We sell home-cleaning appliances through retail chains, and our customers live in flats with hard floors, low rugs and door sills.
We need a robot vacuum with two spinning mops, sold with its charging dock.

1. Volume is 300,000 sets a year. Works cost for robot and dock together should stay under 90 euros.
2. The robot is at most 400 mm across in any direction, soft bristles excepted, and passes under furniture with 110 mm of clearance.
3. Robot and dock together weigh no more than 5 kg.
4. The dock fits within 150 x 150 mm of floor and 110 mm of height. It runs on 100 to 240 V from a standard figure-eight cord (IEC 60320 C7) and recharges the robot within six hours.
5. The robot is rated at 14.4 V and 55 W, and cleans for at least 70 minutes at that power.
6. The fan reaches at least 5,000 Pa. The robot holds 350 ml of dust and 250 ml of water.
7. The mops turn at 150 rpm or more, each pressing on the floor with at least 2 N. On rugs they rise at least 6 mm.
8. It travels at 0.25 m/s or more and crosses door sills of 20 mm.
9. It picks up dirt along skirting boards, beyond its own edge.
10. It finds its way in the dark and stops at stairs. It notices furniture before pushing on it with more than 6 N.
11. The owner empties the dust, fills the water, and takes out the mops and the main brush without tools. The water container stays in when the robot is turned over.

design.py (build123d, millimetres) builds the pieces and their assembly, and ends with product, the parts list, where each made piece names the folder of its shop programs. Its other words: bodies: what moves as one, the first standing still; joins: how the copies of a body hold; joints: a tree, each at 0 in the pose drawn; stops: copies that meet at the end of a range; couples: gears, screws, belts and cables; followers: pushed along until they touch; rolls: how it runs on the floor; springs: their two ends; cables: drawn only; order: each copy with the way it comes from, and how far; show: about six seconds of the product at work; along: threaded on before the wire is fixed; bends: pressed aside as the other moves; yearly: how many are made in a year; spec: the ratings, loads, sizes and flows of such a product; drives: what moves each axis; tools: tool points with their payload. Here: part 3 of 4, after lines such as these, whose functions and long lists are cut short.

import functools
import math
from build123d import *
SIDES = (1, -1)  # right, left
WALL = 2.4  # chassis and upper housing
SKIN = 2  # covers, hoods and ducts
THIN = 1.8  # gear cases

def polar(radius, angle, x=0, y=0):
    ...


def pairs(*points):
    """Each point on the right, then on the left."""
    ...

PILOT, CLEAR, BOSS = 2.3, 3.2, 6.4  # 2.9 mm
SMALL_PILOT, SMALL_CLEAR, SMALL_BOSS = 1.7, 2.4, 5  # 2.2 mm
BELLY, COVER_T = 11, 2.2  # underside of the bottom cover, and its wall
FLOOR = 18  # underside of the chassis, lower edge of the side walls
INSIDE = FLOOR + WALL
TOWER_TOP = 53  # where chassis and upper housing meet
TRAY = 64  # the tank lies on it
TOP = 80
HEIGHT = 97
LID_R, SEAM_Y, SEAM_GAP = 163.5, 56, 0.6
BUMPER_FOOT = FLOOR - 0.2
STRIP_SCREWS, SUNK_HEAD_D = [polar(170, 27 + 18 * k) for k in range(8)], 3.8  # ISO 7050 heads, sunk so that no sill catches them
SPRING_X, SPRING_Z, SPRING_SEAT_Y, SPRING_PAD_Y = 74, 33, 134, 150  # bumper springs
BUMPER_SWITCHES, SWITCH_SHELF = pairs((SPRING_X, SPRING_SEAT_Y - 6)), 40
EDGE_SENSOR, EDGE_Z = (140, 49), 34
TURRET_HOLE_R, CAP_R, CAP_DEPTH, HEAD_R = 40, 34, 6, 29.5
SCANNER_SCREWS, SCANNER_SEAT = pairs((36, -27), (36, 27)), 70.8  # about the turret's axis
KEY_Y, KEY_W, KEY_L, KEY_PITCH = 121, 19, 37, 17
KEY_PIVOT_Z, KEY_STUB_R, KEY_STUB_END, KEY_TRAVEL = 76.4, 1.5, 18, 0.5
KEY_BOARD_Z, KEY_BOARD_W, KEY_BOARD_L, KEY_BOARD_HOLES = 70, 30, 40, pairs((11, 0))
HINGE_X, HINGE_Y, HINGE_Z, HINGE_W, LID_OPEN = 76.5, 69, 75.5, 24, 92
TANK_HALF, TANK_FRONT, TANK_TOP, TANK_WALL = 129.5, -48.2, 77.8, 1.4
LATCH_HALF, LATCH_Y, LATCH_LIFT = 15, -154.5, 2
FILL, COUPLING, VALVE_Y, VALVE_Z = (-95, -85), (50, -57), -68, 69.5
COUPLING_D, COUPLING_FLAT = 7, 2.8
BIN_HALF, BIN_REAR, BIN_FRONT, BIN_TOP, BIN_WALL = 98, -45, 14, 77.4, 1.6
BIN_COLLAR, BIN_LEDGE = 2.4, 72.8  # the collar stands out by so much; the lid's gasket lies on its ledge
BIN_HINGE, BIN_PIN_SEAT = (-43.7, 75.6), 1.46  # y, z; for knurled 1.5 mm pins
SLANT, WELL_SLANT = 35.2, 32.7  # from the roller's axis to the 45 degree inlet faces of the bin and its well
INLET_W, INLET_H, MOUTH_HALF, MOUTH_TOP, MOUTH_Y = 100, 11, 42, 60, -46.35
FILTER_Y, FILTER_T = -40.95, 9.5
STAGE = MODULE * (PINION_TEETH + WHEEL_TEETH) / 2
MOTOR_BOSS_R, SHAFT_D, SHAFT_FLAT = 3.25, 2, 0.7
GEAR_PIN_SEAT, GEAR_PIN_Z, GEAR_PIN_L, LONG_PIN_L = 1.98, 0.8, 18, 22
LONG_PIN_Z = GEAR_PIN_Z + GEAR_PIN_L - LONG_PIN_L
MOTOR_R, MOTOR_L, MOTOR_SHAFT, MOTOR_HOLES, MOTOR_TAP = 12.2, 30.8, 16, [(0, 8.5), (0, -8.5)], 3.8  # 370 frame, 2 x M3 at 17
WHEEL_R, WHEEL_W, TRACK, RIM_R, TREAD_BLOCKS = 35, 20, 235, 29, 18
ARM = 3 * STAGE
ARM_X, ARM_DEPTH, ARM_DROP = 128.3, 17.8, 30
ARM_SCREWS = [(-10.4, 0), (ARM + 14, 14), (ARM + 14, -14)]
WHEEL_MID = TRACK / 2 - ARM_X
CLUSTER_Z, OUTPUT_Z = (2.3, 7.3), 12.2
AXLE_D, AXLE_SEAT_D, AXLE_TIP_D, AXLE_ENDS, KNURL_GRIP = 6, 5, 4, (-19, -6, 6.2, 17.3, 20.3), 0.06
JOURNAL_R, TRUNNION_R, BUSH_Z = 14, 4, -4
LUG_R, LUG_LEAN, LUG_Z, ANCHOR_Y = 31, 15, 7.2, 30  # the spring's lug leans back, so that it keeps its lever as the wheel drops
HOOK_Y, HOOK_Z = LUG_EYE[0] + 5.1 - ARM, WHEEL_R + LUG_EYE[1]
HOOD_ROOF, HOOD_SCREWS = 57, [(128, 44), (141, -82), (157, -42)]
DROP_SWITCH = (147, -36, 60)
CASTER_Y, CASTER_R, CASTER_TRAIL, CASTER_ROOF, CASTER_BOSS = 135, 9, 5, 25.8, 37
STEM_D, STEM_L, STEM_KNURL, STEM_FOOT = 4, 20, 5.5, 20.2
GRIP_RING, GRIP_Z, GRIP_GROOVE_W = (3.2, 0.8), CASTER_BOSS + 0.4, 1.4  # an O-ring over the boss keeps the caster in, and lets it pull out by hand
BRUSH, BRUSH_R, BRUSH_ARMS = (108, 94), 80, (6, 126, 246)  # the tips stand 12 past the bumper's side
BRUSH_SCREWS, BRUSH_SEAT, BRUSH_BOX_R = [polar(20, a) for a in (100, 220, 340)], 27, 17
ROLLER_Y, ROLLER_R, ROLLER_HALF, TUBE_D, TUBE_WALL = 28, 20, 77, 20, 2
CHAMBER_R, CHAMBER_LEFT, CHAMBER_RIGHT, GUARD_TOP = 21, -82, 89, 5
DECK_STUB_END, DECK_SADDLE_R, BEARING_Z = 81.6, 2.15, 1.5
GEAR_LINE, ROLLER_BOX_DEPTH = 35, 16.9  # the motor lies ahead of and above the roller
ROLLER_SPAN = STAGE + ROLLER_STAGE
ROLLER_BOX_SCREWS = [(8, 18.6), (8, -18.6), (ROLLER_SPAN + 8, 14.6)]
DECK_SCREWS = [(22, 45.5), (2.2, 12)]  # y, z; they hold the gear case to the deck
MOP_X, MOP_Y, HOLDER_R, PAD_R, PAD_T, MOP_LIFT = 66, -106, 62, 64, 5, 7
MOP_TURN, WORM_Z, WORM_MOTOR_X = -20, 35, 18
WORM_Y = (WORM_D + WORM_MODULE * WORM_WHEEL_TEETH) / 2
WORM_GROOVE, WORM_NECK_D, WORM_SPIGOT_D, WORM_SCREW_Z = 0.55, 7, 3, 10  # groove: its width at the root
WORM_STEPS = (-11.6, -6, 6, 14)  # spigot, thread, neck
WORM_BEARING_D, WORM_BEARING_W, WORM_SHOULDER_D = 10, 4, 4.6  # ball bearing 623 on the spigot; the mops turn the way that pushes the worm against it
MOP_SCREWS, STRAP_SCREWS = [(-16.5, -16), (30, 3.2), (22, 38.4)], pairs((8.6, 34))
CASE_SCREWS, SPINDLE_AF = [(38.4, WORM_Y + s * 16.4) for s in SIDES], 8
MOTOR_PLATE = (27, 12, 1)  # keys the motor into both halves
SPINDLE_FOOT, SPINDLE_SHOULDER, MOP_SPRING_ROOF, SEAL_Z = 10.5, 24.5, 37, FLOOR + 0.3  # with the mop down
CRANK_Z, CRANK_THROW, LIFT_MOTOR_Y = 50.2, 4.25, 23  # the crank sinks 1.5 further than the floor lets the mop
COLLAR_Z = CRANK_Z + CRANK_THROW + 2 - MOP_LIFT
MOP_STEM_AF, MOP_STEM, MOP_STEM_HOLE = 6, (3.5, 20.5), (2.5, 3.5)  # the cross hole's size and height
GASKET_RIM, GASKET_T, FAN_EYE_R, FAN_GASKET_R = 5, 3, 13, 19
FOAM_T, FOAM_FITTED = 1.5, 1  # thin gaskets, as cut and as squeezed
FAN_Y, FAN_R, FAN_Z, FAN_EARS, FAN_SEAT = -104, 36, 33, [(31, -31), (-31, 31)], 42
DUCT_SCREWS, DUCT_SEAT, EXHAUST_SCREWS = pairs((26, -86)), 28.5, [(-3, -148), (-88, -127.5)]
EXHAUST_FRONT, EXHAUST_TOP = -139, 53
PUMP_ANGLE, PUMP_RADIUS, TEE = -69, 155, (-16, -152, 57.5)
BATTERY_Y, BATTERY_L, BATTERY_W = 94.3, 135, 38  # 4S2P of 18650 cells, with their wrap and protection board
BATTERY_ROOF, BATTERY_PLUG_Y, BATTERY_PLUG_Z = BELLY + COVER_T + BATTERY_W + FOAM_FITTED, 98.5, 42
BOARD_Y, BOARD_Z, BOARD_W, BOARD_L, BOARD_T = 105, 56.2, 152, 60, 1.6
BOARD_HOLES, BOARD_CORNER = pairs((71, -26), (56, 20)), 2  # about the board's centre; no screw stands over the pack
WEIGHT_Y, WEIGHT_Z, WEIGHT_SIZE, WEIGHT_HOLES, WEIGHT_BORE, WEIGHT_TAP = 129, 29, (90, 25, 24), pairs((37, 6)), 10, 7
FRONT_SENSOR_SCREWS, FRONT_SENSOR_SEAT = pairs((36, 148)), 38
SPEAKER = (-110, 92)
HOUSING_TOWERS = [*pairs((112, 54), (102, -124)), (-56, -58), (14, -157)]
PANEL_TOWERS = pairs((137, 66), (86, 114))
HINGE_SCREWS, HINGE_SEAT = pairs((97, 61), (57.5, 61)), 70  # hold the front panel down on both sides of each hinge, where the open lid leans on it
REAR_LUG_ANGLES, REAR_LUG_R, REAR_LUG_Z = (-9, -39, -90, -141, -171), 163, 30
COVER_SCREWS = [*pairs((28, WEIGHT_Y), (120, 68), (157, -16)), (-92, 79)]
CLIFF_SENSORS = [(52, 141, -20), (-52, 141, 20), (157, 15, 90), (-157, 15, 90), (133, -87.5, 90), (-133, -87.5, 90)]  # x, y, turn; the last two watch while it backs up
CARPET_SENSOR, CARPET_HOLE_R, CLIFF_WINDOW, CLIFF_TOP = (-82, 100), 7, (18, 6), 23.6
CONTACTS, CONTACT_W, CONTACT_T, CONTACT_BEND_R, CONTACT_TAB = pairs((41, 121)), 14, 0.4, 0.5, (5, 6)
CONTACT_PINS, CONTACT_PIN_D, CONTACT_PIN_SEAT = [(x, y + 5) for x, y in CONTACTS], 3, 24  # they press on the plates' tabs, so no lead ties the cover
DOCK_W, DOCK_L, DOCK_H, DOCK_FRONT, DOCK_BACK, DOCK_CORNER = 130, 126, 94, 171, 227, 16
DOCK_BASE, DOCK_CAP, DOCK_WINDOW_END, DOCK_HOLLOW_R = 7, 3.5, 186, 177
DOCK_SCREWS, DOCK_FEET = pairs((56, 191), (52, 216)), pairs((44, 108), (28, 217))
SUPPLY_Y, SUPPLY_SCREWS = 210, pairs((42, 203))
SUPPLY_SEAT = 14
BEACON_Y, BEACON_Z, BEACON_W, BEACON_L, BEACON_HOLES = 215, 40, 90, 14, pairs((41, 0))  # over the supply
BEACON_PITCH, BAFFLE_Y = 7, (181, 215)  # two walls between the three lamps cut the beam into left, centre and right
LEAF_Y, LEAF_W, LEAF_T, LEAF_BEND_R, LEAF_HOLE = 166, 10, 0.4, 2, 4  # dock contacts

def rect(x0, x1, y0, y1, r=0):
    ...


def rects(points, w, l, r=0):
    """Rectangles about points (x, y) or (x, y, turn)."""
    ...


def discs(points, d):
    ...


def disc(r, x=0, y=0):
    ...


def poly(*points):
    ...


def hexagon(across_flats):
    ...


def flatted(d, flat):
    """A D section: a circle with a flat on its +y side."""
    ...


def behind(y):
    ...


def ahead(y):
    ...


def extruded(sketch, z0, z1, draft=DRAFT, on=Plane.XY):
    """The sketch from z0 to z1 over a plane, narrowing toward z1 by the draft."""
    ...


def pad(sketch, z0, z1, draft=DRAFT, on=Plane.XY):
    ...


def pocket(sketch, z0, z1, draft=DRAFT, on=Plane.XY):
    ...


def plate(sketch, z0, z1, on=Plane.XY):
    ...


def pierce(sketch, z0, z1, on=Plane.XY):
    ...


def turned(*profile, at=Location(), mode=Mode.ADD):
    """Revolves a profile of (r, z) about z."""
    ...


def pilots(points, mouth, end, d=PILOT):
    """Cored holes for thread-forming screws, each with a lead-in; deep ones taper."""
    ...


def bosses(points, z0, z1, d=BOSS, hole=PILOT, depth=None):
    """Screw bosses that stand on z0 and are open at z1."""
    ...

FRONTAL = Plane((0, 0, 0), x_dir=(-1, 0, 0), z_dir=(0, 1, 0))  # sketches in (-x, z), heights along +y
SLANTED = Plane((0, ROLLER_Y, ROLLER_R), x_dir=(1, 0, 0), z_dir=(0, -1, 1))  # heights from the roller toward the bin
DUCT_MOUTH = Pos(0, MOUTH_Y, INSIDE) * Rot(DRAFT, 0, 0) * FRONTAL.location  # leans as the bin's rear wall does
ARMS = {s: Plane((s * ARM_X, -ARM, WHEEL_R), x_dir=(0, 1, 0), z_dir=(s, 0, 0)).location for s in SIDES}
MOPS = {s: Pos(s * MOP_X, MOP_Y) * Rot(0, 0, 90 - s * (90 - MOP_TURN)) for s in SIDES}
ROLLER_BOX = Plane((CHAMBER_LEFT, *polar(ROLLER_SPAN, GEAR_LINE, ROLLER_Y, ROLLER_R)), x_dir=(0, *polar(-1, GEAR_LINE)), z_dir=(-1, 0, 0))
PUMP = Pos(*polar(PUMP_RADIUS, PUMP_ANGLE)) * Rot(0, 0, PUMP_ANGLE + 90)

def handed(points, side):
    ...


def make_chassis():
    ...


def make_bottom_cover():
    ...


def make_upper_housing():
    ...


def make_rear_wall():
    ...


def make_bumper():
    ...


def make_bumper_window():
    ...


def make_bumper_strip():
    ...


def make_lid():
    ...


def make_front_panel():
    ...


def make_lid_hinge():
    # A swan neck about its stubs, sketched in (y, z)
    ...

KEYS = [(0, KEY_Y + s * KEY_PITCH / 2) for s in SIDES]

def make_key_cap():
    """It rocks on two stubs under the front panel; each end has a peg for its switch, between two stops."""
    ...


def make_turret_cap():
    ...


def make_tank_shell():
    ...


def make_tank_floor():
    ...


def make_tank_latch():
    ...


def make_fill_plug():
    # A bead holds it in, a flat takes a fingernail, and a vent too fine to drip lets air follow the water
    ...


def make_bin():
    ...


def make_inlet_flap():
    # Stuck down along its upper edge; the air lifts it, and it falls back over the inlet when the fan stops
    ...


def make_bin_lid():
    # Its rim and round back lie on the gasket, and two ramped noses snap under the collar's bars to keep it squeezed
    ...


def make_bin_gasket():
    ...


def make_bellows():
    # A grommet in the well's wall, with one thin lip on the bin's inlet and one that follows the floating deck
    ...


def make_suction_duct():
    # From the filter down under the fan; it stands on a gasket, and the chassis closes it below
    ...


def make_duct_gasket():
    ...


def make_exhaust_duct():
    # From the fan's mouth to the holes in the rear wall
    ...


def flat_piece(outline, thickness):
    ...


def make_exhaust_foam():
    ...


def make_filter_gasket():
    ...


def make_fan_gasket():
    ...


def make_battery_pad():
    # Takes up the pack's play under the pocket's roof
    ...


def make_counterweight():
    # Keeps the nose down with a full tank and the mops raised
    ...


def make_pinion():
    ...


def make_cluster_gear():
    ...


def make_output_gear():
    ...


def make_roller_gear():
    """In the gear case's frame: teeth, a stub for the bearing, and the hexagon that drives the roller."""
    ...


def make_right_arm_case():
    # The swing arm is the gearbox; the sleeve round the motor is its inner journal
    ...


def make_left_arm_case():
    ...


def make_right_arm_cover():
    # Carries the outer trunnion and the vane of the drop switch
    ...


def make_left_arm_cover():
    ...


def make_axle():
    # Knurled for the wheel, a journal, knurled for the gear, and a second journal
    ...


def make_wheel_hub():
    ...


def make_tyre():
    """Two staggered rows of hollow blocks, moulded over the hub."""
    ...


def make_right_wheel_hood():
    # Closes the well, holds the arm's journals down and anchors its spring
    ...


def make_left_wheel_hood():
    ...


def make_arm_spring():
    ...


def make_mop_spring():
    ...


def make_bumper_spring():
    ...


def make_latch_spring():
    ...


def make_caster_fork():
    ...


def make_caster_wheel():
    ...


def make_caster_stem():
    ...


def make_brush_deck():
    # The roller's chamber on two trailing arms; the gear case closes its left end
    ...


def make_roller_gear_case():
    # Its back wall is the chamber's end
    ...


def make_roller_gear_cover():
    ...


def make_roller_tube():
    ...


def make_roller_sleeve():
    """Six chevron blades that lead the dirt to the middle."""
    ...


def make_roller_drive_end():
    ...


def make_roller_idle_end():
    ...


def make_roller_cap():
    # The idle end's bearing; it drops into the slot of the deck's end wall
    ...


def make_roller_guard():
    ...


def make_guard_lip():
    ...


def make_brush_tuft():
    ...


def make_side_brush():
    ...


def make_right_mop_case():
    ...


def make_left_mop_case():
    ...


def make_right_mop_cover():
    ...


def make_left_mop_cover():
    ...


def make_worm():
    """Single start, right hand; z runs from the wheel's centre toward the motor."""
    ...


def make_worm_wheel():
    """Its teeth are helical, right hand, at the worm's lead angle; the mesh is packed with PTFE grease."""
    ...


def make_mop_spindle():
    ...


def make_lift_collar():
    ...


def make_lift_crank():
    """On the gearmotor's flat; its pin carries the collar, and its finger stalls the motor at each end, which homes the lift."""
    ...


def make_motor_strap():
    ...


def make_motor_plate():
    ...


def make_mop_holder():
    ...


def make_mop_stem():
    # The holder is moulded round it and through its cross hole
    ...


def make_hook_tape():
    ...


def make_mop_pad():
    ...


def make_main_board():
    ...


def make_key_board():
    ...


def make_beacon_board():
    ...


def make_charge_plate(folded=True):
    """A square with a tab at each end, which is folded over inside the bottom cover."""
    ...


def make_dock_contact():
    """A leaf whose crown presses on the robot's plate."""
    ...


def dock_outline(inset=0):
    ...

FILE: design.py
def make_dock_base():
    def outline(inset):
        tongue = rect(inset - 54, 54 - inset, DOCK_BACK - DOCK_L + inset, DOCK_BACK - 30, 8 - inset)
        front, flank = DOCK_BACK - DOCK_L - 1, 1.2 * inset
        funnel = poly((-33 - flank, front), (33 + flank, front), (17 + flank, front + 27), (-17 - flank, front + 27))  # leads the caster into its slot
        return dock_outline(inset) + tongue - funnel - rect(-20 - inset, 20 + inset, 0, CASTER_Y + 22 + inset, 12 + inset)
    leaves = [(x, LEAF_Y - LEAF_HOLE) for x, _ in CONTACTS]
    beacon = [(x, BEACON_Y + y) for x, y in BEACON_HOLES]
    under = DOCK_BASE - SKIN
    with BuildPart() as p:
        pad(outline(0), 1, DOCK_BASE)
        pocket(outline(SKIN), 1, under)
        pad(discs(DOCK_FEET, 10.6), under, 1)
        pocket(discs(DOCK_FEET, 7), 1, under)
        plate(discs(leaves, SMALL_BOSS), 2, under)
        pilots(leaves, DOCK_BASE, 2, SMALL_PILOT)
        pad(rects([(x + s * (LEAF_W / 2 + 0.8), y - 3) for x, y in leaves for s in SIDES], 1.2, 12), DOCK_BASE, DOCK_BASE + 1)  # keep the leaves straight
        bosses(SUPPLY_SCREWS, DOCK_BASE, SUPPLY_SEAT, depth=8.1)
        bosses(beacon, DOCK_BASE, BEACON_Z, SMALL_BOSS, SMALL_PILOT, 6.5)
        pocket(discs(beacon, 3.2), under, BEACON_Z - 8.5)
        pierce(discs(DOCK_SCREWS, CLEAR) + rects(pairs((41, 169), (45, 184)), 5, 5, 2), under, DOCK_BASE)
    return p.part


def dock_skin():
    return extruded(dock_outline(), DOCK_BASE, DOCK_H - DOCK_CAP, 0.55)[0]


def make_dock_body():
    top = DOCK_H - DOCK_CAP
    with BuildPart() as p:
        add(dock_skin())
        pocket(dock_outline(WALL), DOCK_BASE, top - WALL, 0.55)
        pocket(behind(DOCK_WINDOW_END), DOCK_BASE, top - WALL, 0.55)
        pocket(rect(-12.5, 12.5, DOCK_BACK - 6, DOCK_BACK + 6), DOCK_BASE, 25)  # mains inlet
        pad(rects(pairs((BEACON_PITCH / 2, sum(BAFFLE_Y) / 2)), 2.2, BAFFLE_Y[1] - BAFFLE_Y[0]), top - WALL, BEACON_Z + BOARD_T + 2, 0.55)
        bosses(DOCK_SCREWS, top - WALL, DOCK_BASE, 5.4, depth=10)
        pocket(discs(DOCK_SCREWS, 4.6), top, DOCK_BASE + 34)
        pocket(discs(DOCK_SCREWS, 2.9), DOCK_BASE + 34, DOCK_BASE + 12)
    return p.part


def make_dock_cap():
    with BuildPart() as p:
        plate(dock_outline(0.2), DOCK_H - DOCK_CAP, DOCK_H)
        chamfer(p.edges().group_by(Axis.Z)[-1], 0.5)
        pierce(dock_outline(2.2) - rects([(x, (DOCK_FRONT + DOCK_BACK) / 2) for x in (-30, 0, 30)], 1.4, 60), DOCK_H - DOCK_CAP, DOCK_H - 2.2)
    return p.part


def dock_face(inset):
    return dock_outline(0.8 + inset) - disc(DOCK_HOLLOW_R + inset)


def make_dock_window():
    """Hollowed to the bumper's curve; the beacon shines through it."""
    top = DOCK_H - DOCK_CAP - WALL
    with BuildPart() as p:
        plate(dock_face(0) - dock_face(SKIN), DOCK_BASE, top)
        add(extruded(behind(DOCK_WINDOW_END), DOCK_BASE, top, 0.55), mode=Mode.INTERSECT)
    return p.part

# ---------------------------------------------------------------- bought pieces, to their catalogue sizes

def make_screw(d, length, tapping=True):
    head_d, head_h = {2.2: (4.2, 1.8), 2.9: (5.5, 2.4), 3: (5.6, 2.4)}[d]
    tip = (0.1 * d, 0.8 * d) if tapping else (0.38 * d, 0.36)
    with BuildPart() as p:
        turned((0, -length), (tip[0], -length), (d / 2, tip[1] - length), (d / 2, 0), (head_d / 2, 0), (head_d / 2, 0.55 * head_h), (0.32 * head_d, head_h), (0, head_h))
        pocket(rects([(0, 0, 0), (0, 0, 90)], 0.52 * head_d, 0.13 * head_d), head_h, 0.5 * head_h, 0)
    return p.part


def make_sunk_screw(d=2.2, length=6.5):
    """Its origin is the middle of the head's top."""
    head = SUNK_HEAD_D / 2
    with BuildPart() as p:
        turned((0, -length), (0.1 * d, -length), (d / 2, 0.8 * d - length), (d / 2, d / 2 - head - 0.1), (head, -0.1), (head, 0), (0, 0))
        pierce(rects([(0, 0, 0), (0, 0, 90)], 1.9, 0.5), -0.8, 0)
    return p.part


def make_o_ring(bore, cord):
    with BuildPart() as p:
        Torus((bore + cord) / 2, cord / 2)
    return p.part


def make_contact_pin():
    tip, r = BELLY + COVER_T + CONTACT_T, CONTACT_PIN_D / 2
    with BuildPart() as p:
        turned((0, tip), (0.6, tip), (1, tip + 0.4), (1, FLOOR - 2), (r - 0.3, FLOOR - 2), (r, FLOOR - 1.5), (r, CONTACT_PIN_SEAT), (r + 0.9, CONTACT_PIN_SEAT),
               (r + 0.9, CONTACT_PIN_SEAT + 0.8), (0.8, CONTACT_PIN_SEAT + 0.8), (0.8, CONTACT_PIN_SEAT + 3), (0, CONTACT_PIN_SEAT + 3))
    return p.part


def make_set_screw():
    with BuildPart() as p:
        turned((0, -3), (0.75, -3), (1, -2.76), (1, 0), (0, 0))
        pierce(hexagon(0.9), -1.17, 0)
    return p.part


def make_pin(d, length):
    with BuildPart() as p:
        turned((0, 0), (0.4 * d, 0), (d / 2, 0.1 * d), (d / 2, length - 0.1 * d), (0.4 * d, length), (0, length))
    return p.part


def make_ring(bore, outside, width):
    return flat_piece(disc(outside / 2) - disc(bore / 2) if bore else disc(outside / 2), width)


def make_motor(encoder=False, socket=False):
    with BuildPart() as p:
        turned((1.02, 1.5), (3.2, 1.5), (3.2, 0), (MOTOR_R - 0.6, 0), (MOTOR_R, -0.6), (MOTOR_R, -MOTOR_L), (1.02, -MOTOR_L), (1.02, -28), (9.3, -28), (9.3, -4), (1.02, -4))
        plate(rects([(0, 8), (0, -8)], 2, 0.5), -MOTOR_L - 2.5, -MOTOR_L)
        if encoder or socket:
            plate(disc(10.5) - disc(1.5), -MOTOR_L - 3.7, -MOTOR_L - 2.5)
        if socket:  # JST PH, two ways
            plate(rect(-3, 3, 3, 7.5), -MOTOR_L - 9.7, -MOTOR_L - 3.7)
            pierce(rect(-2.4, 2.4, 3.6, 6.9), -MOTOR_L - 9.7, -MOTOR_L - 5.2)
        pierce(discs(MOTOR_HOLES, 3), -MOTOR_TAP, 0)
    return p.part


def make_rotor():
    r = (SHAFT_D - 0.01) / 2
    with BuildPart() as p:
        turned((0, MOTOR_SHAFT), (0.8, MOTOR_SHAFT), (r, MOTOR_SHAFT - 0.2), (r, -4.1), (2.5, -4.1), (2.5, -6), (8.8, -6), (8.8, -22), (2.5, -22), (2.5, -27.9), (1, -27.9), (1, -MOTOR_L), (0, -MOTOR_L))
        pierce(rect(-2, 2, SHAFT_FLAT, 2), 2, MOTOR_SHAFT)
    return p.part


def make_lift_motor():
    with BuildPart() as p:
        plate(rect(-6, 6, -5, 5), -9, 0)
        plate(disc(6) & rect(-6, 6, -5, 5), -24, -9)
        plate(rect(-6, 6, -5, 5, 1), -28, -24)
        plate(disc(2), 0, 0.7)
        pierce(disc(1.53), -6, 0.7)
    return p.part


def make_lift_shaft():
    with BuildPart() as p:
        plate(disc(1.5), -5.95, 1)
        plate(flatted(3, 1), 1, 6)
    return p.part


def make_brush_motor():
    with BuildPart() as p:
        plate(disc(BRUSH_BOX_R), INSIDE, 33)
        plate(disc(6), BELLY, INSIDE)
        plate(disc(12), 33, 59)
        plate(rects([(x * 0.95, y * 0.95, math.degrees(math.atan2(y, x))) for x, y in BRUSH_SCREWS], 7.2, 5.2, 2.5) - discs(BRUSH_SCREWS, SMALL_CLEAR), BRUSH_SEAT, BRUSH_SEAT + SKIN)
        pierce(disc(3.55), BELLY, 24)
    return p.part


def make_brush_shaft():
    with BuildPart() as p:
        plate(disc(3.5), 10, 23.95)
        plate(hexagon(6), 7.2, 10)
        pierce(disc(SMALL_PILOT / 2), 7.2, 14)
    return p.part


def make_scanner():
    with BuildPart() as p:
        plate(disc(32), TRAY + 0.5, TOP - 2)
        plate(disc(11, 38), TRAY + 0.5, SCANNER_SEAT + SKIN - 0.2)
        plate(rects([(0, 0, a) for a in (37, -37)], 98, 9, 4) - discs(SCANNER_SCREWS, CLEAR), SCANNER_SEAT, SCANNER_SEAT + SKIN)
        pierce(disc(12.05), TOP - 9, TOP - 2)
    return p.part


def make_scanner_head():
    with BuildPart() as p:
        turned((0, TOP - 8.95), (12, TOP - 8.95), (12, TOP - 1.5), (HEAD_R, TOP - 1.5), (HEAD_R, HEIGHT - 5), (HEAD_R - 1.5, HEIGHT - 3.5), (0, HEIGHT - 3.5))
        pierce(discs([(-12, 86), (10, 86)], 7), 22, 30, FRONTAL)  # laser and line sensor
    return p.part


def make_fan():
    def scroll(inset):
        return disc(FAN_R - inset) + rect(inset - FAN_R, -10 - inset, EXHAUST_FRONT - SKIN - FAN_Y - inset, 0)
    with BuildPart() as p:
        plate(scroll(0), FAN_Z, FAN_Z + 17)
        plate(rects([(0, 0, -45)], 96, 9, 4) - discs(FAN_EARS, CLEAR), FAN_SEAT, FAN_SEAT + SKIN)
        plate(disc(20), FAN_Z + 17, FAN_Z + 23)
        plate(rect(-13, 13, -13, 13, 4), FAN_Z + 23, FAN_Z + 24.5)
        pierce(scroll(1.8), FAN_Z + 1.8, FAN_Z + 15.2)
        pierce(disc(FAN_EYE_R), FAN_Z, FAN_Z + 2)
        pierce(disc(1.53), FAN_Z + 15, FAN_Z + 23)
    return p.part


def make_impeller():
    with BuildPart() as p:
        plate(disc(27), FAN_Z + 13, FAN_Z + 14.5)
        plate(rects([(*polar(18, 40 * k), 40 * k + 40) for k in range(9)], 17, 1.2), FAN_Z + 3, FAN_Z + 13)
        plate(disc(1.5), FAN_Z + 14.5, FAN_Z + 22.95)
    return p.part


def make_pump():
    axis = Plane((0, 0, INSIDE + 11), x_dir=(0, 1, 0), z_dir=(1, 0, 0))
    with BuildPart() as p:
        plate(disc(10), -21, 21, axis)
        plate(rect(20, 29, -4, 4, 1) - disc(CLEAR / 2, 25), DUCT_SEAT, DUCT_SEAT + SKIN)
        plate(discs([(-16, 4), (-16, -4)], 3) , INSIDE + 18, 44)
    return p.part


def make_outlet_valve():
    with BuildPart() as p:
        turned((1.25, 1.2), (4, 1.2), (4, 0), (3.3, 0), (3.3, -TANK_WALL - 0.1), (3.6, -2), (1.6, -6), (0.7, -6), (1.25, -3.5))
    return p.part


def make_coupling():
    """Spigot toward the tank's valve, a shank with a flat and a barb for the tray, and the hose's nipple below."""
    r, under = COUPLING_D / 2, TRAY - WALL - 0.05
    with BuildPart() as p:
        turned((0, 55), (1.5, 55), (1.5, 59), (r - 0.3, 59), (r + 0.4, under), (r, under), (r, TRAY), (4.5, TRAY), (4.5, 73), (0, 73))
        pierce(ahead(COUPLING_FLAT), 55, TRAY)
        plate(disc(1.5, 0, VALVE_Z), -4, VALVE_Y - COUPLING[1] - 4.5, FRONTAL)
        pierce(disc(0.8), 55, VALVE_Z + 0.9)
        pierce(disc(0.79, 0, VALVE_Z), 0, -20, FRONTAL)
    return p.part


def make_tee():
    seat = EXHAUST_TOP - TEE[2]
    with BuildPart() as p:
        plate(disc(1.4), -18, 6, Plane.YZ)
        plate(disc(3.2), -13, -3, Plane.YZ)  # the sprung valve in its inlet opens to the pump, but not to the tank's 0.6 kPa
        plate(disc(1.3), -6, 0, FRONTAL)
        turned((0, 0), (1.2, 0), (1.2, seat + 1), (2.6, seat + 1), (2.6, seat), (1.5, seat), (1.5, seat - SKIN - 0.05), (1.9, seat - SKIN - 0.05), (1, seat - 4), (0, seat - 4))  # push-in foot
    return p.part


def make_filter():
    low, top = INSIDE + BIN_WALL, MOUTH_TOP + BIN_WALL
    pleats = [(x, 2 if k % 2 else 7) for k, x in enumerate(range(-38, 39, 2))]
    with BuildPart() as p:
        plate(rect(0.3 - MOUTH_HALF, MOUTH_HALF - 0.3, low, top) - rect(-38, 38, low + 3, top - 3), 0, FILTER_T, FRONTAL)
        plate(poly(*pleats, *[(x, y + 1.2) for x, y in pleats[::-1]]), low + 3, top - 3)
    return p.part


def make_battery():
    with BuildPart() as p:
        plate(rect(-BATTERY_W / 2, BATTERY_W / 2, 0, BATTERY_W, 9), -BATTERY_L / 2, BATTERY_L / 2, Plane.YZ)
        pierce(rects([(BATTERY_PLUG_Y - BATTERY_Y, BATTERY_PLUG_Z - BELLY - COVER_T)], 10, 7.4), BATTERY_L / 2 - 2, BATTERY_L / 2, Plane.YZ)  # mouth of its Micro-Fit socket
    return p.part


def make_slot_switch():
    """Screwed by its tail; the slot opens toward +y."""
    with BuildPart() as p:
        plate(rect(-6, 6, 3.5, 14.5) - rect(-1.7, 1.7, 5.5, 15), 0, 6)
        plate(rect(-3, 3, -3, 4) - disc(SMALL_CLEAR / 2), 0, 1.5)
    return p.part


def make_cliff_sensor():
    with BuildPart() as p:
        plate(rect(-7.2, 7.2, -2.9, 2.9, 0.5), FLOOR - 2.2, CLIFF_TOP)
        plate(rect(-5, 5, -4, 4), INSIDE, INSIDE + 1.2)
        for side in SIDES:  # clips
            clip = ((7, CLIFF_TOP), (8.9, CLIFF_TOP), (8.9, FLOOR - 0.05), (9.4, FLOOR - 0.05), (8.6, FLOOR - 1.8), (8.1, FLOOR - 1.8), (8.1, CLIFF_TOP - 0.8), (7, CLIFF_TOP - 0.8))
            plate(poly(*[(side * x, z) for x, z in clip]), -1.8, 1.8, Plane.XZ)
    return p.part


def make_carpet_sensor():
    with BuildPart() as p:
        turned((0, 13.5), (6.9, 13.5), (6.9, INSIDE), (8, INSIDE), (8, INSIDE + 1.5), (7, INSIDE + 1.5), (7, 26), (0, 26))
    return p.part


def make_front_sensor():
    with BuildPart() as p:
        plate(rect(-29, 29, 144, 156, 2), 31, 53)
        plate(rect(-40, 40, 144.5, 151.5, 2) - discs(FRONT_SENSOR_SCREWS, CLEAR), FRONT_SENSOR_SEAT, FRONT_SENSOR_SEAT + SKIN)
        pierce(discs([(-21, 44), (0, 44), (21, 44)], 8), 154.5, 156, FRONTAL)
    return p.part


def make_edge_sensor():
    with BuildPart() as p:
        plate(rect(3.5, 11, -7, 7, 1), 0, 12)
        plate(rect(-3, 4, -3, 3) - disc(SMALL_CLEAR / 2), 0, 1.5)
        pierce(discs([(-3, 6), (3, 6)], 4), 10, 11, Plane.YZ)
    return p.part


def make_key_switch():
    with BuildPart() as p:
        plate(rect(-3, 3, -3, 3), 0, 3.4)
        pierce(disc(1.8), 1.5 - KEY_TRAVEL, 3.4)
    return p.part


def make_key_plunger():
    with BuildPart() as p:
        plate(disc(1.75), 1.5, 4.3)
    return p.part


def make_dock_supply():
    with BuildPart() as p:
        plate(rect(-36, 36, SUPPLY_Y - 13, SUPPLY_Y + 12, 2), DOCK_BASE, 36)
        plate(rects(SUPPLY_SCREWS, 13, 8, 1) - discs(SUPPLY_SCREWS, CLEAR), SUPPLY_SEAT, SUPPLY_SEAT + SKIN)
        plate(rect(-12, 12, 9, 24, 3), SUPPLY_Y + 12, DOCK_BACK, FRONTAL)  # IEC 60320 C8 inlet
        pierce(discs([(-4.3, 16.5), (4.3, 16.5)], 9), DOCK_BACK - 15, DOCK_BACK, FRONTAL)
    return p.part


def make_foot():
    with BuildPart() as p:
        turned((0, -1), (4.2, -1), (5, 0), (0, 0))
    return p.part


# ---------------------------------------------------------------- assembly

def down(points, z, frame=Location()):
    """Screws that point down the frame's z, their heads bearing at that height."""
    return [frame * Pos(x, y, z) for x, y in points]


def up(points, z):
    return [Pos(x, y, z) * Rot(180, 0, 0) for x, y in points]


def along(origin, axis, x_dir=(0, 0, 1)):
    return Plane(origin, x_dir=x_dir, z_dir=axis).location


TURRET, CASTER, BRUSH_AXIS, FAN = Pos(0, SEAM_Y), Pos(0, CASTER_Y), Pos(*BRUSH), Pos(0, FAN_Y)
GEARBOX = ROLLER_BOX.location
ROLLER = GEARBOX * Pos(ROLLER_SPAN, 0, 0)
IDLE_END = Pos(ROLLER_HALF, ROLLER_Y, ROLLER_R) * Rot(0, 90, 0)
WORMS = {s: MOPS[s] * along((0, s * WORM_Y, WORM_Z), (1, 0, 0), (0, -s, 0)) for s in SIDES}
MOP_MOTORS = {s: MOPS[s] * along((WORM_MOTOR_X, s * WORM_Y, WORM_Z), (-1, 0, 0)) for s in SIDES}
LIFTS = {s: MOPS[s] * along((0, s * LIFT_MOTOR_Y, CRANK_Z), (0, -s, 0), (-s, 0, 0)) for s in SIDES}
CRANKS = {s: LIFTS[s] * Rot(0, 0, 180) for s in SIDES}
RAISED = {s: MOPS[s] * Pos(0, 0, MOP_LIFT) for s in SIDES}
DROP_SWITCHES = pairs(DROP_SWITCH[:2])

if __name__ == "__main__":
    screw, long_screw, small_screw, tiny_screw = make_screw(2.9, 9.5), make_screw(2.9, 13), make_screw(2.2, 6.5), make_screw(2.2, 4.5)
    plate_screw, motor_screw, weight_screw = (make_screw(3, length, tapping=False) for length in (4, 5, 16))
    motor, encoder_motor, rotor, pinion, cluster_gear = make_motor(), make_motor(encoder=True), make_rotor(), make_pinion(), make_cluster_gear()
    output_gear, axle, wheel_hub, tyre, arm_spring = make_output_gear(), make_axle(), make_wheel_hub(), make_tyre(), make_arm_spring()
    gear_pin, inner_bush, outer_bush = make_pin(2, GEAR_PIN_L), make_ring(AXLE_D + 0.05, 9, 10), make_ring(AXLE_TIP_D + 0.05, 7, 3)
    worm, worm_wheel, mop_spindle, lift_collar, mop_spring = make_worm(), make_worm_wheel(), make_mop_spindle(), make_lift_collar(), make_mop_spring()
    lift_motor, lift_shaft, lift_crank, motor_strap = make_lift_motor(), make_lift_shaft(), make_lift_crank(), make_motor_strap()
    lip_seal, magnet, mop_stem, mop_holder = make_ring(12.4, 19.2, 3), make_ring(0, 6, 2), make_mop_stem(), make_mop_holder()
    hook_tape, mop_pad, lid_hinge, bumper_spring, brush_tuft = make_hook_tape(), make_mop_pad(), make_lid_hinge(), make_bumper_spring(), make_brush_tuft()
    slot_switch, cliff_sensor, key_switch, key_plunger, hinge_pin = make_slot_switch(), make_cliff_sensor(), make_key_switch(), make_key_plunger(), make_pin(1.5, 8)
    set_screw, motor_plate, charge_plate, dock_contact, foot = make_set_screw(), make_motor_plate(), make_charge_plate(), make_dock_contact(), make_foot()
    filter_gasket, sunk_screw, contact_pin, long_gear_pin = make_filter_gasket(), make_sunk_screw(), make_contact_pin(), make_pin(2, LONG_PIN_L)
    worm_outer_ring, worm_inner_ring = make_ring(5.6, WORM_BEARING_D, WORM_BEARING_W), make_ring(WORM_SPIGOT_D, 5.2, WORM_BEARING_W)

    assembly = Compound(children=[
        make_chassis(),  # Chassis-1
        make_bottom_cover(),  # Bottom cover-1
        make_upper_housing(),  # Upper housing-1
        make_rear_wall(),  # Rear wall-1
        make_front_panel(),  # Front panel-1
        make_lid(),  # Lid-1
        *[Pos(s * HINGE_X, HINGE_Y, HINGE_Z) * Plane.YZ.location * lid_hinge for s in SIDES],  # Lid hinge
        make_key_cap(),  # Key cap-1
        TURRET * make_turret_cap(),  # Turret cap-1
        TURRET * make_scanner(),  # Scanner-1
        TURRET * make_scanner_head(),  # Scanner head-1
        make_bumper(),  # Bumper-1
        make_bumper_window(),  # Bumper window-1
        make_bumper_strip(),  # Bumper strip-1
        *[along((s * SPRING_X, SPRING_SEAT_Y, SPRING_Z), (0, 1, 0)) * bumper_spring for s in SIDES],  # Bumper spring
        *[at * screw for at in down([polar(REAR_LUG_R, a) for a in REAR_LUG_ANGLES], REAR_LUG_Z + SKIN)],  # Wall screw
        *[at * screw for at in up(HOUSING_TOWERS, TOWER_TOP - WALL)],  # Housing screw
        *[at * screw for at in up(PANEL_TOWERS, TOWER_TOP - WALL) + up(HINGE_SCREWS, HINGE_SEAT - WALL)],  # Panel screw
        *[at * screw for at in up(COVER_SCREWS, FLOOR - COVER_T)],  # Cover screw
        *[at * screw for at in down(SCANNER_SCREWS, SCANNER_SEAT + 2 * SKIN - 0.5, TURRET)],  # Turret screw
        *[at * sunk_screw for at in up(STRIP_SCREWS, BUMPER_FOOT - SKIN)],  # Strip screw
        Pos(0, WEIGHT_Y, WEIGHT_Z) * make_counterweight(),  # Counterweight-1
        *[at * weight_screw for at in up([(x, WEIGHT_Y + y) for x, y in WEIGHT_HOLES], FLOOR)],  # Weight screw

        make_tank_shell(),  # Tank shell-1
        make_tank_floor(),  # Tank floor-1
        make_tank_latch(),  # Tank latch-1
        Pos(0, LATCH_Y, TRAY + TANK_WALL + SKIN) * make_latch_spring(),  # Latch spring-1
        Pos(*FILL, TANK_TOP - TANK_WALL) * make_fill_plug(),  # Fill plug-1
        along((COUPLING[0], VALVE_Y, VALVE_Z), (0, 1, 0)) * make_outlet_valve(),  # Outlet valve-1
        Pos(*COUPLING) * make_coupling(),  # Tank coupling-1
        PUMP * make_pump(),  # Pump-1
        PUMP * Pos(25, 0, DUCT_SEAT + SKIN) * screw,  # Pump screw-1
        Pos(*TEE) * Rot(0, 0, 180) * make_tee(),  # Water tee-1

        make_bin(),  # Bin-1
        make_bin_lid(),  # Bin lid-1
        Pos(0, 0, BIN_LEDGE) * make_bin_gasket(),  # Bin gasket-1
        *[along((s * (BIN_HALF + BIN_COLLAR - 0.1), *BIN_HINGE), (-s, 0, 0)) * hinge_pin for s in SIDES],  # Bin pin
        SLANTED.location * Pos(0, 0, SLANT + BIN_WALL) * make_inlet_flap(),  # Inlet flap-1
        Pos(0, FILTER_Y) * make_filter(),  # Filter-1
        SLANTED.location * make_bellows(),  # Bellows-1
        make_suction_duct(),  # Suction duct-1
        Pos(0, 0, INSIDE) * make_duct_gasket(),  # Duct gasket-1
        DUCT_MOUTH * filter_gasket,  # Filter gasket-1
        Pos(0, FILTER_Y - GASKET_T, INSIDE + BIN_WALL) * FRONTAL.location * filter_gasket,  # Filter gasket-2
        FAN * Pos(0, 0, FAN_Z - FOAM_FITTED) * make_fan_gasket(),  # Fan gasket-1
        FAN * make_fan(),  # Fan-1
        FAN * make_impeller(),  # Impeller-1
        make_exhaust_duct(),  # Exhaust duct-1
        Pos(-49, -152.5, INSIDE) * Rot(0, 0, -18) * FRONTAL.location * make_exhaust_foam(),  # Exhaust foam-1
        *[at * screw for at in down(DUCT_SCREWS + EXHAUST_SCREWS, DUCT_SEAT + SKIN)],  # Duct screw
        *[at * screw for at in down(FAN_EARS, FAN_SEAT + SKIN, FAN)],  # Fan screw

        make_right_wheel_hood(),  # Right wheel hood-1
        make_left_wheel_hood(),  # Left wheel hood-1
        ARMS[1] * make_right_arm_case(),  # Right arm case-1
        ARMS[-1] * make_left_arm_case(),  # Left arm case-1
        ARMS[1] * make_right_arm_cover(),  # Right arm cover-1
        ARMS[-1] * make_left_arm_cover(),  # Left arm cover-1
        *[ARMS[s] * encoder_motor for s in SIDES],  # Wheel motor
        *[ARMS[s] * rotor for s in SIDES],  # Wheel rotor
        *[ARMS[s] * Pos(0, 0, 2) * pinion for s in SIDES],  # Pinion
        *[ARMS[s] * Pos((k + 1) * STAGE, 0, z) * cluster_gear for s in SIDES for k, z in enumerate(CLUSTER_Z)],  # Cluster gear
        *[ARMS[s] * Pos(STAGE, 0, LONG_PIN_Z) * long_gear_pin for s in SIDES],  # Long gear pin
        *[ARMS[s] * Pos(2 * STAGE, 0, GEAR_PIN_Z) * gear_pin for s in SIDES],  # Gear pin
        *[ARMS[s] * Pos(ARM, 0, OUTPUT_Z) * output_gear for s in SIDES],  # Output gear
        *[ARMS[s] * Pos(ARM, 0, 0) * axle for s in SIDES],  # Axle
        *[ARMS[s] * Pos(ARM, 0, BUSH_Z) * inner_bush for s in SIDES],  # Inner bush
        *[ARMS[s] * Pos(ARM, 0, AXLE_ENDS[3] + 0.2) * outer_bush for s in SIDES],  # Outer bush
        *[ARMS[s] * Pos(ARM, 0, WHEEL_MID) * wheel_hub for s in SIDES],  # Wheel hub
        *[ARMS[s] * Pos(ARM, 0, WHEEL_MID) * tyre for s in SIDES],  # Tyre
        *[along((s * (ARM_X + LUG_Z), HOOK_Y, HOOK_Z), (0, 1, 0)) * arm_spring for s in SIDES],  # Arm spring
        *[at * motor_screw for s in SIDES for at in down(MOTOR_HOLES, THIN, ARMS[s])],  # Motor screw
        *[at * small_screw for s in SIDES for at in down(ARM_SCREWS, ARM_DEPTH + THIN, ARMS[s])],  # Arm screw
        *[at * screw for s in SIDES for at in down([(s * x, y) for x, y in HOOD_SCREWS], WHEEL_R + SKIN)],  # Hood screw
        *[Pos(x, y, DROP_SWITCH[2]) * Rot(0, 0, 180) * slot_switch for x, y in DROP_SWITCHES],  # Drop switch
        *[Pos(x, y, SWITCH_SHELF) * slot_switch for x, y in BUMPER_SWITCHES],  # Bumper switch
        *[at * small_screw for at in down(DROP_SWITCHES, DROP_SWITCH[2] + 1.5) + down(BUMPER_SWITCHES, SWITCH_SHELF + 1.5)],  # Switch screw

        CASTER * make_caster_fork(),  # Caster fork-1
        CASTER * along((0, -CASTER_TRAIL, CASTER_R), (1, 0, 0)) * make_caster_wheel(),  # Caster wheel-1
        CASTER * along((-10, -CASTER_TRAIL, CASTER_R), (1, 0, 0)) * make_pin(3, 20),  # Caster axle-1
        CASTER * Pos(0, 0, STEM_FOOT) * make_caster_stem(),  # Caster stem-1
        CASTER * Pos(0, 0, GRIP_Z) * make_o_ring(*GRIP_RING),  # Grip ring-1

        make_brush_deck(),  # Brush deck-1
        GEARBOX * make_roller_gear_case(),  # Roller gear case-1
        *[along((CHAMBER_LEFT - SKIN, y, z), (-1, 0, 0)) * small_screw for y, z in DECK_SCREWS],  # Deck screw
        GEARBOX * make_roller_gear_cover(),  # Roller gear cover-1
        GEARBOX * make_motor(socket=True),  # Roller motor-1
        GEARBOX * rotor,  # Roller rotor-1
        GEARBOX * Pos(0, 0, 11.5) * pinion,  # Pinion-3
        GEARBOX * Pos(STAGE, 0, ROLLER_BOX_DEPTH - 0.5) * Rot(180, 0, 0) * cluster_gear,  # Cluster gear-5
        GEARBOX * Pos(STAGE, 0, GEAR_PIN_Z) * gear_pin,  # Gear pin-3
        ROLLER * make_roller_gear(),  # Roller gear-1
        ROLLER * Pos(0, 0, BEARING_Z) * make_ring(11, 16, 5),  # Bearing outer ring-1
        ROLLER * Pos(0, 0, BEARING_Z) * make_ring(8, 10.6, 5),  # Bearing inner ring-1
        ROLLER * Pos(0, 0, CHAMBER_LEFT + ROLLER_HALF) * make_roller_drive_end(),  # Roller drive end-1
        ROLLER * Pos(0, 0, CHAMBER_LEFT) * make_roller_tube(),  # Roller tube-1
        ROLLER * Pos(0, 0, CHAMBER_LEFT) * make_roller_sleeve(),  # Roller sleeve-1
        IDLE_END * make_roller_idle_end(),  # Roller idle end-1
        IDLE_END * make_roller_cap(),  # Roller cap-1
        make_roller_guard(),  # Roller guard-1
        Pos(0, 6, GUARD_TOP - 2 * SKIN) * make_guard_lip(),  # Guard lip-1
        *[at * motor_screw for at in down(MOTOR_HOLES, SKIN, GEARBOX)],  # Motor screw
        *[at * small_screw for at in down(ROLLER_BOX_SCREWS, ROLLER_BOX_DEPTH + THIN, GEARBOX)],  # Gear case screw

        BRUSH_AXIS * make_brush_motor(),  # Brush motor-1
        BRUSH_AXIS * make_brush_shaft(),  # Brush shaft-1
        BRUSH_AXIS * make_side_brush(),  # Side brush-1
        *[BRUSH_AXIS * Rot(0, 0, a) * brush_tuft for a in BRUSH_ARMS],  # Brush tuft
        *[at * small_screw for at in down(BRUSH_SCREWS, BRUSH_SEAT + SKIN, BRUSH_AXIS)],  # Brush motor screw
        Pos(*BRUSH, 5.8) * Rot(180, 0, 0) * small_screw,  # Brush screw-1

        MOPS[1] * make_right_mop_case(),  # Right mop case-1
        MOPS[-1] * make_left_mop_case(),  # Left mop case-1
        MOPS[1] * make_right_mop_cover(),  # Right mop cover-1
        MOPS[-1] * make_left_mop_cover(),  # Left mop cover-1
        *[MOP_MOTORS[s] * motor for s in SIDES],  # Mop motor
        *[MOP_MOTORS[s] * Rot(0, 0, 90 * s) * rotor for s in SIDES],  # Mop rotor
        *[MOP_MOTORS[s] * motor_plate for s in SIDES],  # Motor plate
        *[at * plate_screw for s in SIDES for at in down(MOTOR_HOLES, MOTOR_PLATE[2], MOP_MOTORS[s])],  # Plate screw
        *[WORMS[s] * worm for s in SIDES],  # Worm
        *[WORMS[s] * along((0, SHAFT_FLAT + 3, WORM_SCREW_Z), (0, 1, 0)) * set_screw for s in SIDES],  # Worm screw
        *[WORMS[s] * Pos(0, 0, WORM_STEPS[0]) * worm_outer_ring for s in SIDES],  # Worm bearing outer ring
        *[WORMS[s] * Pos(0, 0, WORM_STEPS[0]) * worm_inner_ring for s in SIDES],  # Worm bearing inner ring
        *[MOPS[s] * worm_wheel for s in SIDES],  # Worm wheel
        *[RAISED[s] * mop_spindle for s in SIDES],  # Mop spindle
        *[RAISED[s] * Pos(0, 0, SPINDLE_SHOULDER) * mop_spring for s in SIDES],  # Mop spring
        *[MOPS[s] * Pos(0, 0, SEAL_Z) * lip_seal for s in SIDES],  # Lip seal
        *[RAISED[s] * Pos(0, 0, MOP_STEM[1]) * magnet for s in SIDES],  # Magnet
        *[RAISED[s] * Pos(0, 0, COLLAR_Z) * lift_collar for s in SIDES],  # Lift collar
        *[RAISED[s] * Pos(0, 0, COLLAR_Z + SKIN) * screw for s in SIDES],  # Collar screw
        *[LIFTS[s] * lift_motor for s in SIDES],  # Lift motor
        *[CRANKS[s] * lift_shaft for s in SIDES],  # Lift shaft
        *[CRANKS[s] * lift_crank for s in SIDES],  # Lift crank

        *[MOPS[s] * Pos(0, s * STRAP_SCREWS[0][1], CRANK_Z + 5) * motor_strap for s in SIDES],  # Motor strap
        *[at * small_screw for s in SIDES for at in down(handed(STRAP_SCREWS, s), CRANK_Z + 6, MOPS[s])],  # Strap screw
        *[at * small_screw for s in SIDES for at in down(handed(CASE_SCREWS, s), WORM_Z + SKIN, MOPS[s])],  # Mop case screw
        *[at * long_screw for s in SIDES for at in down(handed(MOP_SCREWS, s), WORM_Z + SKIN, MOPS[s])],  # Mop screw
        *[RAISED[s] * Pos(0, 0, MOP_STEM[0]) * mop_stem for s in SIDES],  # Mop stem
        *[RAISED[s] * mop_holder for s in SIDES],  # Mop holder
        *[RAISED[s] * Pos(0, 0, PAD_T) * hook_tape for s in SIDES],  # Hook tape
        *[RAISED[s] * mop_pad for s in SIDES],  # Mop pad

        Pos(0, BATTERY_Y, BELLY + COVER_T) * make_battery(),  # Battery-1
        Pos(0, BATTERY_Y, BATTERY_ROOF - FOAM_T) * make_battery_pad(),  # Battery pad-1
        Pos(0, BOARD_Y, BOARD_Z) * make_main_board(),  # Main board-1
        *[at * screw for at in down(BOARD_HOLES, BOARD_Z + BOARD_T, Pos(0, BOARD_Y))],  # Board screw
        Pos(0, KEY_Y, KEY_BOARD_Z) * make_key_board(),  # Key board-1
        *[Pos(x, y, KEY_BOARD_Z + BOARD_T) * key_switch for x, y in KEYS],  # Key switch
        *[Pos(x, y, KEY_BOARD_Z + BOARD_T) * key_plunger for x, y in KEYS],  # Key plunger
        *[at * small_screw for at in down(KEY_BOARD_HOLES, KEY_BOARD_Z + BOARD_T, Pos(0, KEY_Y))],  # Key board screw
        *[Pos(x, y) * Rot(0, 0, turn) * cliff_sensor for x, y, turn in CLIFF_SENSORS],  # Cliff sensor
        Pos(*CARPET_SENSOR) * make_carpet_sensor(),  # Carpet sensor-1
        make_front_sensor(),  # Front sensor-1
        *[at * screw for at in down(FRONT_SENSOR_SCREWS, FRONT_SENSOR_SEAT + SKIN)],  # Sensor screw
        Pos(*EDGE_SENSOR, EDGE_Z) * make_edge_sensor(),  # Edge sensor-1
        Pos(*EDGE_SENSOR, EDGE_Z + 1.5) * small_screw,  # Edge sensor screw-1
        Pos(*SPEAKER, INSIDE) * make_ring(0, 28, 5),  # Speaker-1
        *[Pos(x, y, BELLY - CONTACT_T) * Rot(0, 0, 90) * charge_plate for x, y in CONTACTS],  # Charge plate
        *[Pos(x, y) * contact_pin for x, y in CONTACT_PINS],  # Contact pin

        make_dock_base(),  # Dock base-1
        make_dock_body(),  # Dock body-1
        make_dock_cap(),  # Dock cap-1
        make_dock_window(),  # Dock window-1
        make_dock_supply(),  # Dock supply-1
        Pos(0, BEACON_Y, BEACON_Z) * make_beacon_board(),  # Beacon board-1
        *[Pos(x, LEAF_Y, DOCK_BASE) * Rot(0, 0, -90) * dock_contact for x, _ in CONTACTS],  # Dock contact
        *[Pos(x, y, 1) * foot for x, y in DOCK_FEET],  # Dock foot
        *[at * screw for at in up(DOCK_SCREWS, DOCK_BASE - SKIN)],  # Dock screw
        *[at * screw for at in down(SUPPLY_SCREWS, SUPPLY_SEAT + SKIN)],  # Supply screw
        *[at * small_screw for at in down(BEACON_HOLES, BEACON_Z + BOARD_T, Pos(0, BEACON_Y))],  # Beacon screw
        *[at * tiny_screw for at in down([(x, LEAF_Y - LEAF_HOLE) for x, _ in CONTACTS], DOCK_BASE + LEAF_T)],  # Contact screw
    ])


# ---------------------------------------------------------------- product

BLACK, GREY, INNER, GLOSS, SMOKED = "#2a2a2c plastic", "#38383b plastic", "#1b1b1c plastic", "#0e0e10 plastic", "#484856 plastic"
ORANGE, WHITE, POM = "#f4481c plastic", "#ece9df plastic", "acetal (POM)"
RIGHT, LEFT, FORE, AFT, ABOVE, BELOW = [1, 0, 0], [-1, 0, 0], [0, 1, 0], [0, -1, 0], [0, 0, 1], [0, 0, -1]
HANDS = [(1, "right", 1), (-1, "left", 2)]  # side, its name, its copies' number


def made(material, finish, *names, **more):
    return {name: {"folder": name.lower().replace(" ", "_"), "material": material, "finish": finish, **more} for name in names}


def bought(what, *names, **more):
    return {name: {"bought": what, **more} for name in names}


def unit(what, fixed, moving, grams, finishes=("steel", "steel"), **more):
    return {fixed: {"bought": what, "grams": grams[0], "finish": finishes[0], **more}, moving: {"bought": what, "grams": grams[1], "finish": finishes[1]}}


def copies(name, last, first=1):
    return [f"{name}-{k}" for k in range(first, last + 1)]


def share(name, each, n):
    """The copies that belong to side number n."""
    return copies(name, each * n, each * (n - 1) + 1)


def spot(place, *point):
    return [round(v, 3) for v in (place * Pos(*point)).position]


def way(place, *direction):
    return [round(v, 5) for v in (place * Pos(*direction)).position - place.position]


def hinge(name, on, at, axis, **more):
    return {"name": name, "type": "hinge", "on": on, "moves": name, "at": at, "axis": axis, **more}


def slide(name, on, at, axis, travel, **more):
    return {"name": name, "type": "slide", "on": on, "moves": name, "at": at, "axis": axis, "range": travel, **more}


def put(what, come_from=None, travel=100):
    step = {"put": [what] if isinstance(what, str) else what}
    return {**step, "from": come_from, "travel": travel} if come_from else step


def group(name, come_from, *steps, travel=100):
    return [{"group": name, "steps": [s for step in steps for s in (step if isinstance(step, list) else [step])]}, put("@" + name, come_from, travel)]


def cable(d, colour, *points, ends=("frame", "frame")):
    """A lead through points; all but its last lie on the first body."""
    through = []
    for k, point in enumerate(points):
        before, after = Vector(points[max(k - 1, 0)]), Vector(points[min(k + 1, len(points) - 1)])
        legs = [leg.normalized() for leg in (Vector(point) - before, after - Vector(point)) if leg.length]
        through.append([ends[k == len(points) - 1], list(point), [round(v, 3) for v in sum(legs, Vector()).normalized()]])
    return {"d": d, "finish": colour, "through": through}


def ribbon(cores, d, *points, ends=("frame", "frame")):
    """A red and a black lead, and the signal leads, side by side; level where they leave the board."""
    route = cable(d, RED, *points)["through"]
    across, lanes = Vector(ABOVE).cross(Vector(route[0][2])), []
    for _, point, heading in route:
        across = (across - Vector(heading) * across.dot(Vector(heading))).normalized()
        lanes.append([[round(v, 2) for v in Vector(point) + across * d * ((cores - 1) / 2 - k)] for k in range(cores)])
    return [cable(d, colour, *lane, ends=ends) for colour, lane in zip((RED, DARK, *[WHITE] * cores), zip(*lanes))]


MOTOR_THREADS = [{"male": False, "d": 3, "pitch": 0.5, "from": [x, y, 0], "to": [x, y, -MOTOR_TAP]} for x, y in MOTOR_HOLES]
WEIGHT_THREADS = [{"male": False, "d": 3, "pitch": 0.5, "from": [x, y, 0], "to": [x, y, WEIGHT_TAP]} for x, y in WEIGHT_HOLES]
pieces = {
    **made("ABS", INNER, "Chassis", "Upper housing", "Bumper strip", "Lid hinge", "Suction duct", "Exhaust duct", "Right wheel hood", "Left wheel hood",
           "Right arm case", "Left arm case", "Right arm cover", "Left arm cover", "Wheel hub", "Brush deck", "Roller gear cover"),
    **made("PA6-GF30", INNER, "Roller gear case"),  # the roller's motor runs hot against it
    **made("ABS", BLACK, "Bottom cover", "Rear wall", "Front panel", "Lid", "Bumper", "Tank latch", "Roller guard", "Mop holder"),
    **made("ABS V0", BLACK, "Dock base", "Dock body"),
    **made("PC-ABS", GREY, "Turret cap"),
    **made("PC", GREY, "Key cap", "Dock cap"),
    **made("PC", GLOSS, "Bumper window", "Dock window"),  # black, clear to infrared
    **made("PC", SMOKED, "Tank shell", "Tank floor"),
    **made("ABS", "clear", "Bin", "Bin lid"),
    **made(POM, WHITE, "Cluster gear", "Worm wheel", "Lift collar"),
    **made(POM, INNER, "Caster wheel", "Roller cap"),
    **made("PA6", WHITE, "Pinion", "Output gear", "Roller gear", "Lift crank"),
    **made("PA6", INNER, "Caster fork", "Mop spindle", "Roller drive end", "Roller idle end", "Right mop case", "Left mop case", "Right mop cover", "Left mop cover"),
    **made("TPE", "black rubber", "Tyre"),
    **made("TPU", "black rubber", "Side brush"),
    **made("TPE", ORANGE, "Roller sleeve"),
    **made("silicone", "grey rubber", "Fill plug", "Bellows"),
    **made("rubber", "black rubber", "Guard lip", "Inlet flap"),
    **made("foam", "black rubber", "Filter gasket", "Fan gasket", "Duct gasket", "Bin gasket", "Exhaust foam", "Battery pad"),
    **made("felt", "#e6e6e8 plastic", "Mop pad"),
    **made("fabric", INNER, "Hook tape"),
    **made("brass C360", "brass", "Worm"),
    **made("free-cutting steel 11SMnPb30", "steel", "Axle"),
    **made("cold-heading steel C10C", "zinc steel", "Caster stem"),
    **made("stainless steel 420", "steel", "Mop stem"),
    **made("mild steel S235", "zinc steel", "Counterweight", threads=WEIGHT_THREADS),
    **made("galvanised steel DX51D", "zinc steel", "Motor strap", "Motor plate"),
    **made("aluminium 6063-T6", "aluminium", "Roller tube"),
    **made("spring steel", "steel", "Arm spring", "Bumper spring"),
    **made("stainless steel 304", "steel", "Mop spring", "Latch spring"),
    **made("brass C260", "nickel", "Charge plate", set=True),
    **made("phosphor bronze", "nickel", "Dock contact", flexible=True),
    **made("FR4", "green plastic", "Main board", "Key board", "Beacon board"),
    **bought("TAPPING 2.9x9.5", "Wall screw", "Housing screw", "Panel screw", "Cover screw", "Turret screw", "Pump screw", "Duct screw", "Fan screw",
             "Hood screw", "Collar screw", "Sensor screw", "Dock screw", "Supply screw", "Board screw"),
    **bought("TAPPING 2.9x13", "Mop screw"),
    **bought("TAPPING 2.2x6.5", "Arm screw", "Gear case screw", "Deck screw", "Brush motor screw", "Brush screw", "Strap screw", "Mop case screw",
             "Edge sensor screw", "Beacon screw", "Switch screw", "Key board screw"),
    **bought("TAPPING 2.2x4.5", "Contact screw"),
    **bought("countersunk tapping screw ISO 7050 2.2 x 6.5", "Strip screw", material="bolt steel 23MnB4", finish="zinc steel", grams=0.2,
             threads=[{"male": True, "d": 2.2, "pitch": -0.8, "from": [0, 0, -0.9], "to": [0, 0, -6.5]}]),
    # The metric screws go in with thread locker
    **bought("ISO7045 M3x4", "Plate screw"),
    **bought("ISO7045 M3x5", "Motor screw"),
    **bought("ISO7045 M3x16", "Weight screw"),
    **bought("ISO4026 M2x3", "Worm screw"),
    **bought("ISO2338 2x18", "Gear pin"),
    **bought("ISO2338 2x22", "Long gear pin"),
    **bought("ORING 3.2x0.8", "Grip ring"),
    **bought("BEARING 623", "Worm bearing outer ring", "Worm bearing inner ring"),
    **bought("knurled spring-loaded contact pin 3 mm, 3 A, 2.5 mm stroke, with lead", "Contact pin", material="brass C360", finish="brass", grams=0.5),
    **bought("knurled pin 3 x 20", "Caster axle", material="stainless steel 304", finish="steel", grams=1.1),
    **bought("knurled hinge pin 1.5 x 8", "Bin pin", material="stainless steel 304", finish="steel", grams=0.1),
    **bought("BEARING 688", "Bearing outer ring", "Bearing inner ring"),
    **bought("MAGNET 6x2", "Magnet"),
    **bought("FOOT 10x1", "Dock foot"),
    **bought("sintered bronze bush 6 x 9 x 10", "Inner bush", material="sintered bronze", finish="bronze", grams=2.4),
    **bought("sintered bronze bush 4 x 7 x 3", "Outer bush", material="sintered bronze", finish="bronze", grams=0.5),
    **bought("lip seal 13 x 19 x 3", "Lip seal", material="rubber NBR", finish="black rubber", grams=0.8),
    **unit("DC motor 370 14.4 V 5600 rpm 7 mN m with varnished Hall encoder", "Wheel motor", "Wheel rotor", (42, 18), threads=MOTOR_THREADS),
    **unit("DC motor 370 14.4 V 13500 rpm 9 mN m with socket", "Roller motor", "Roller rotor", (40, 18), threads=MOTOR_THREADS),
    **unit("DC motor 370 14.4 V 7200 rpm 10 mN m", "Mop motor", "Mop rotor", (40, 18), threads=MOTOR_THREADS),
    **unit("N20 gear motor 12 V 298:1 30 rpm with varnished Hall encoder", "Lift motor", "Lift shaft", (12, 0.6)),
    **unit("side brush gear motor 14.4 V 50:1 200 rpm 2 W", "Brush motor", "Brush shaft", (72, 2), (INNER, WHITE)),
    **unit("laser distance scanner 360 degrees 5 V 2 W with motor and belt", "Scanner", "Scanner head", (115, 55), (INNER, ORANGE)),
    **unit("blower fan with brushless motor and varnished driver 14.4 V 35 W 6000 Pa", "Fan", "Impeller", (125, 25), (WHITE, INNER)),
    **bought("diaphragm water pump 5 V 1 W 50 kPa", "Pump", finish=WHITE, grams=45),
    **bought("self-closing silicone slit valve 6 mm", "Outlet valve", material="silicone", finish="grey rubber", grams=0.2),
    **bought("barbed tank coupling 3 mm", "Tank coupling", material=POM, finish=WHITE, grams=1),
    **bought("barbed hose tee 2 mm with spring-loaded check valve, opening at 10 kPa", "Water tee", material="PP", finish=WHITE, grams=0.7),
    **bought("pleated air filter E11 83.4 x 39.6 x 9.5", "Filter", finish=WHITE, grams=14),
    **bought("nylon bristle bundle", "Brush tuft", material="PA6", finish=INNER, grams=0.2, flexible=True),
    **bought("lithium-ion battery pack 4S2P 18650 14.4 V 5200 mAh 15 A in a flame-retardant wrap, with protection, thermistor and socket", "Battery", finish="#e8641c plastic", grams=400),
    **bought("slotted optical switch 3.3 V", "Drop switch", "Bumper switch", finish=INNER, grams=1.5),
    **bought("infrared cliff sensor 3.3 V with clips", "Cliff sensor", finish=GLOSS, grams=4),
    **bought("ultrasonic carpet sensor 5 V", "Carpet sensor", finish="#55565a plastic", grams=6),
    **bought("line laser obstacle sensor with dock receivers 5 V", "Front sensor", finish=INNER, grams=28),
    **bought("laser edge sensor 3.3 V", "Edge sensor", finish=INNER, grams=4),
    **bought("speaker 28 mm 8 ohm 1 W", "Speaker", finish=INNER, grams=9),
    **unit("long-travel tactile switch 6 x 6 x 4.3, 1.6 N", "Key switch", "Key plunger", (0.25, 0.05), (INNER, INNER)),
    **bought("enclosed double-insulated power supply 100-240 V to 19.8 V 1 A with fuse and C8 inlet", "Dock supply", finish=INNER, grams=105),
}

UNDOCKED = 260
MOPS_DOWN = int(math.degrees(math.acos(1 - MOP_LIFT / CRANK_THROW)))  # the crank's angle as the pad meets the floor
KEY_ROCK = round(math.degrees(2 * KEY_TRAVEL / KEY_PITCH) - 0.2, 1)
DOCK = ["Dock base-1", "Dock body-1", "Dock cap-1", "Dock window-1", "Dock supply-1", "Beacon board-1", *copies("Dock contact", 2), *copies("Dock foot", 4),
        *copies("Dock screw", 4), *copies("Supply screw", 2), *copies("Beacon screw", 2), *copies("Contact screw", 2)]
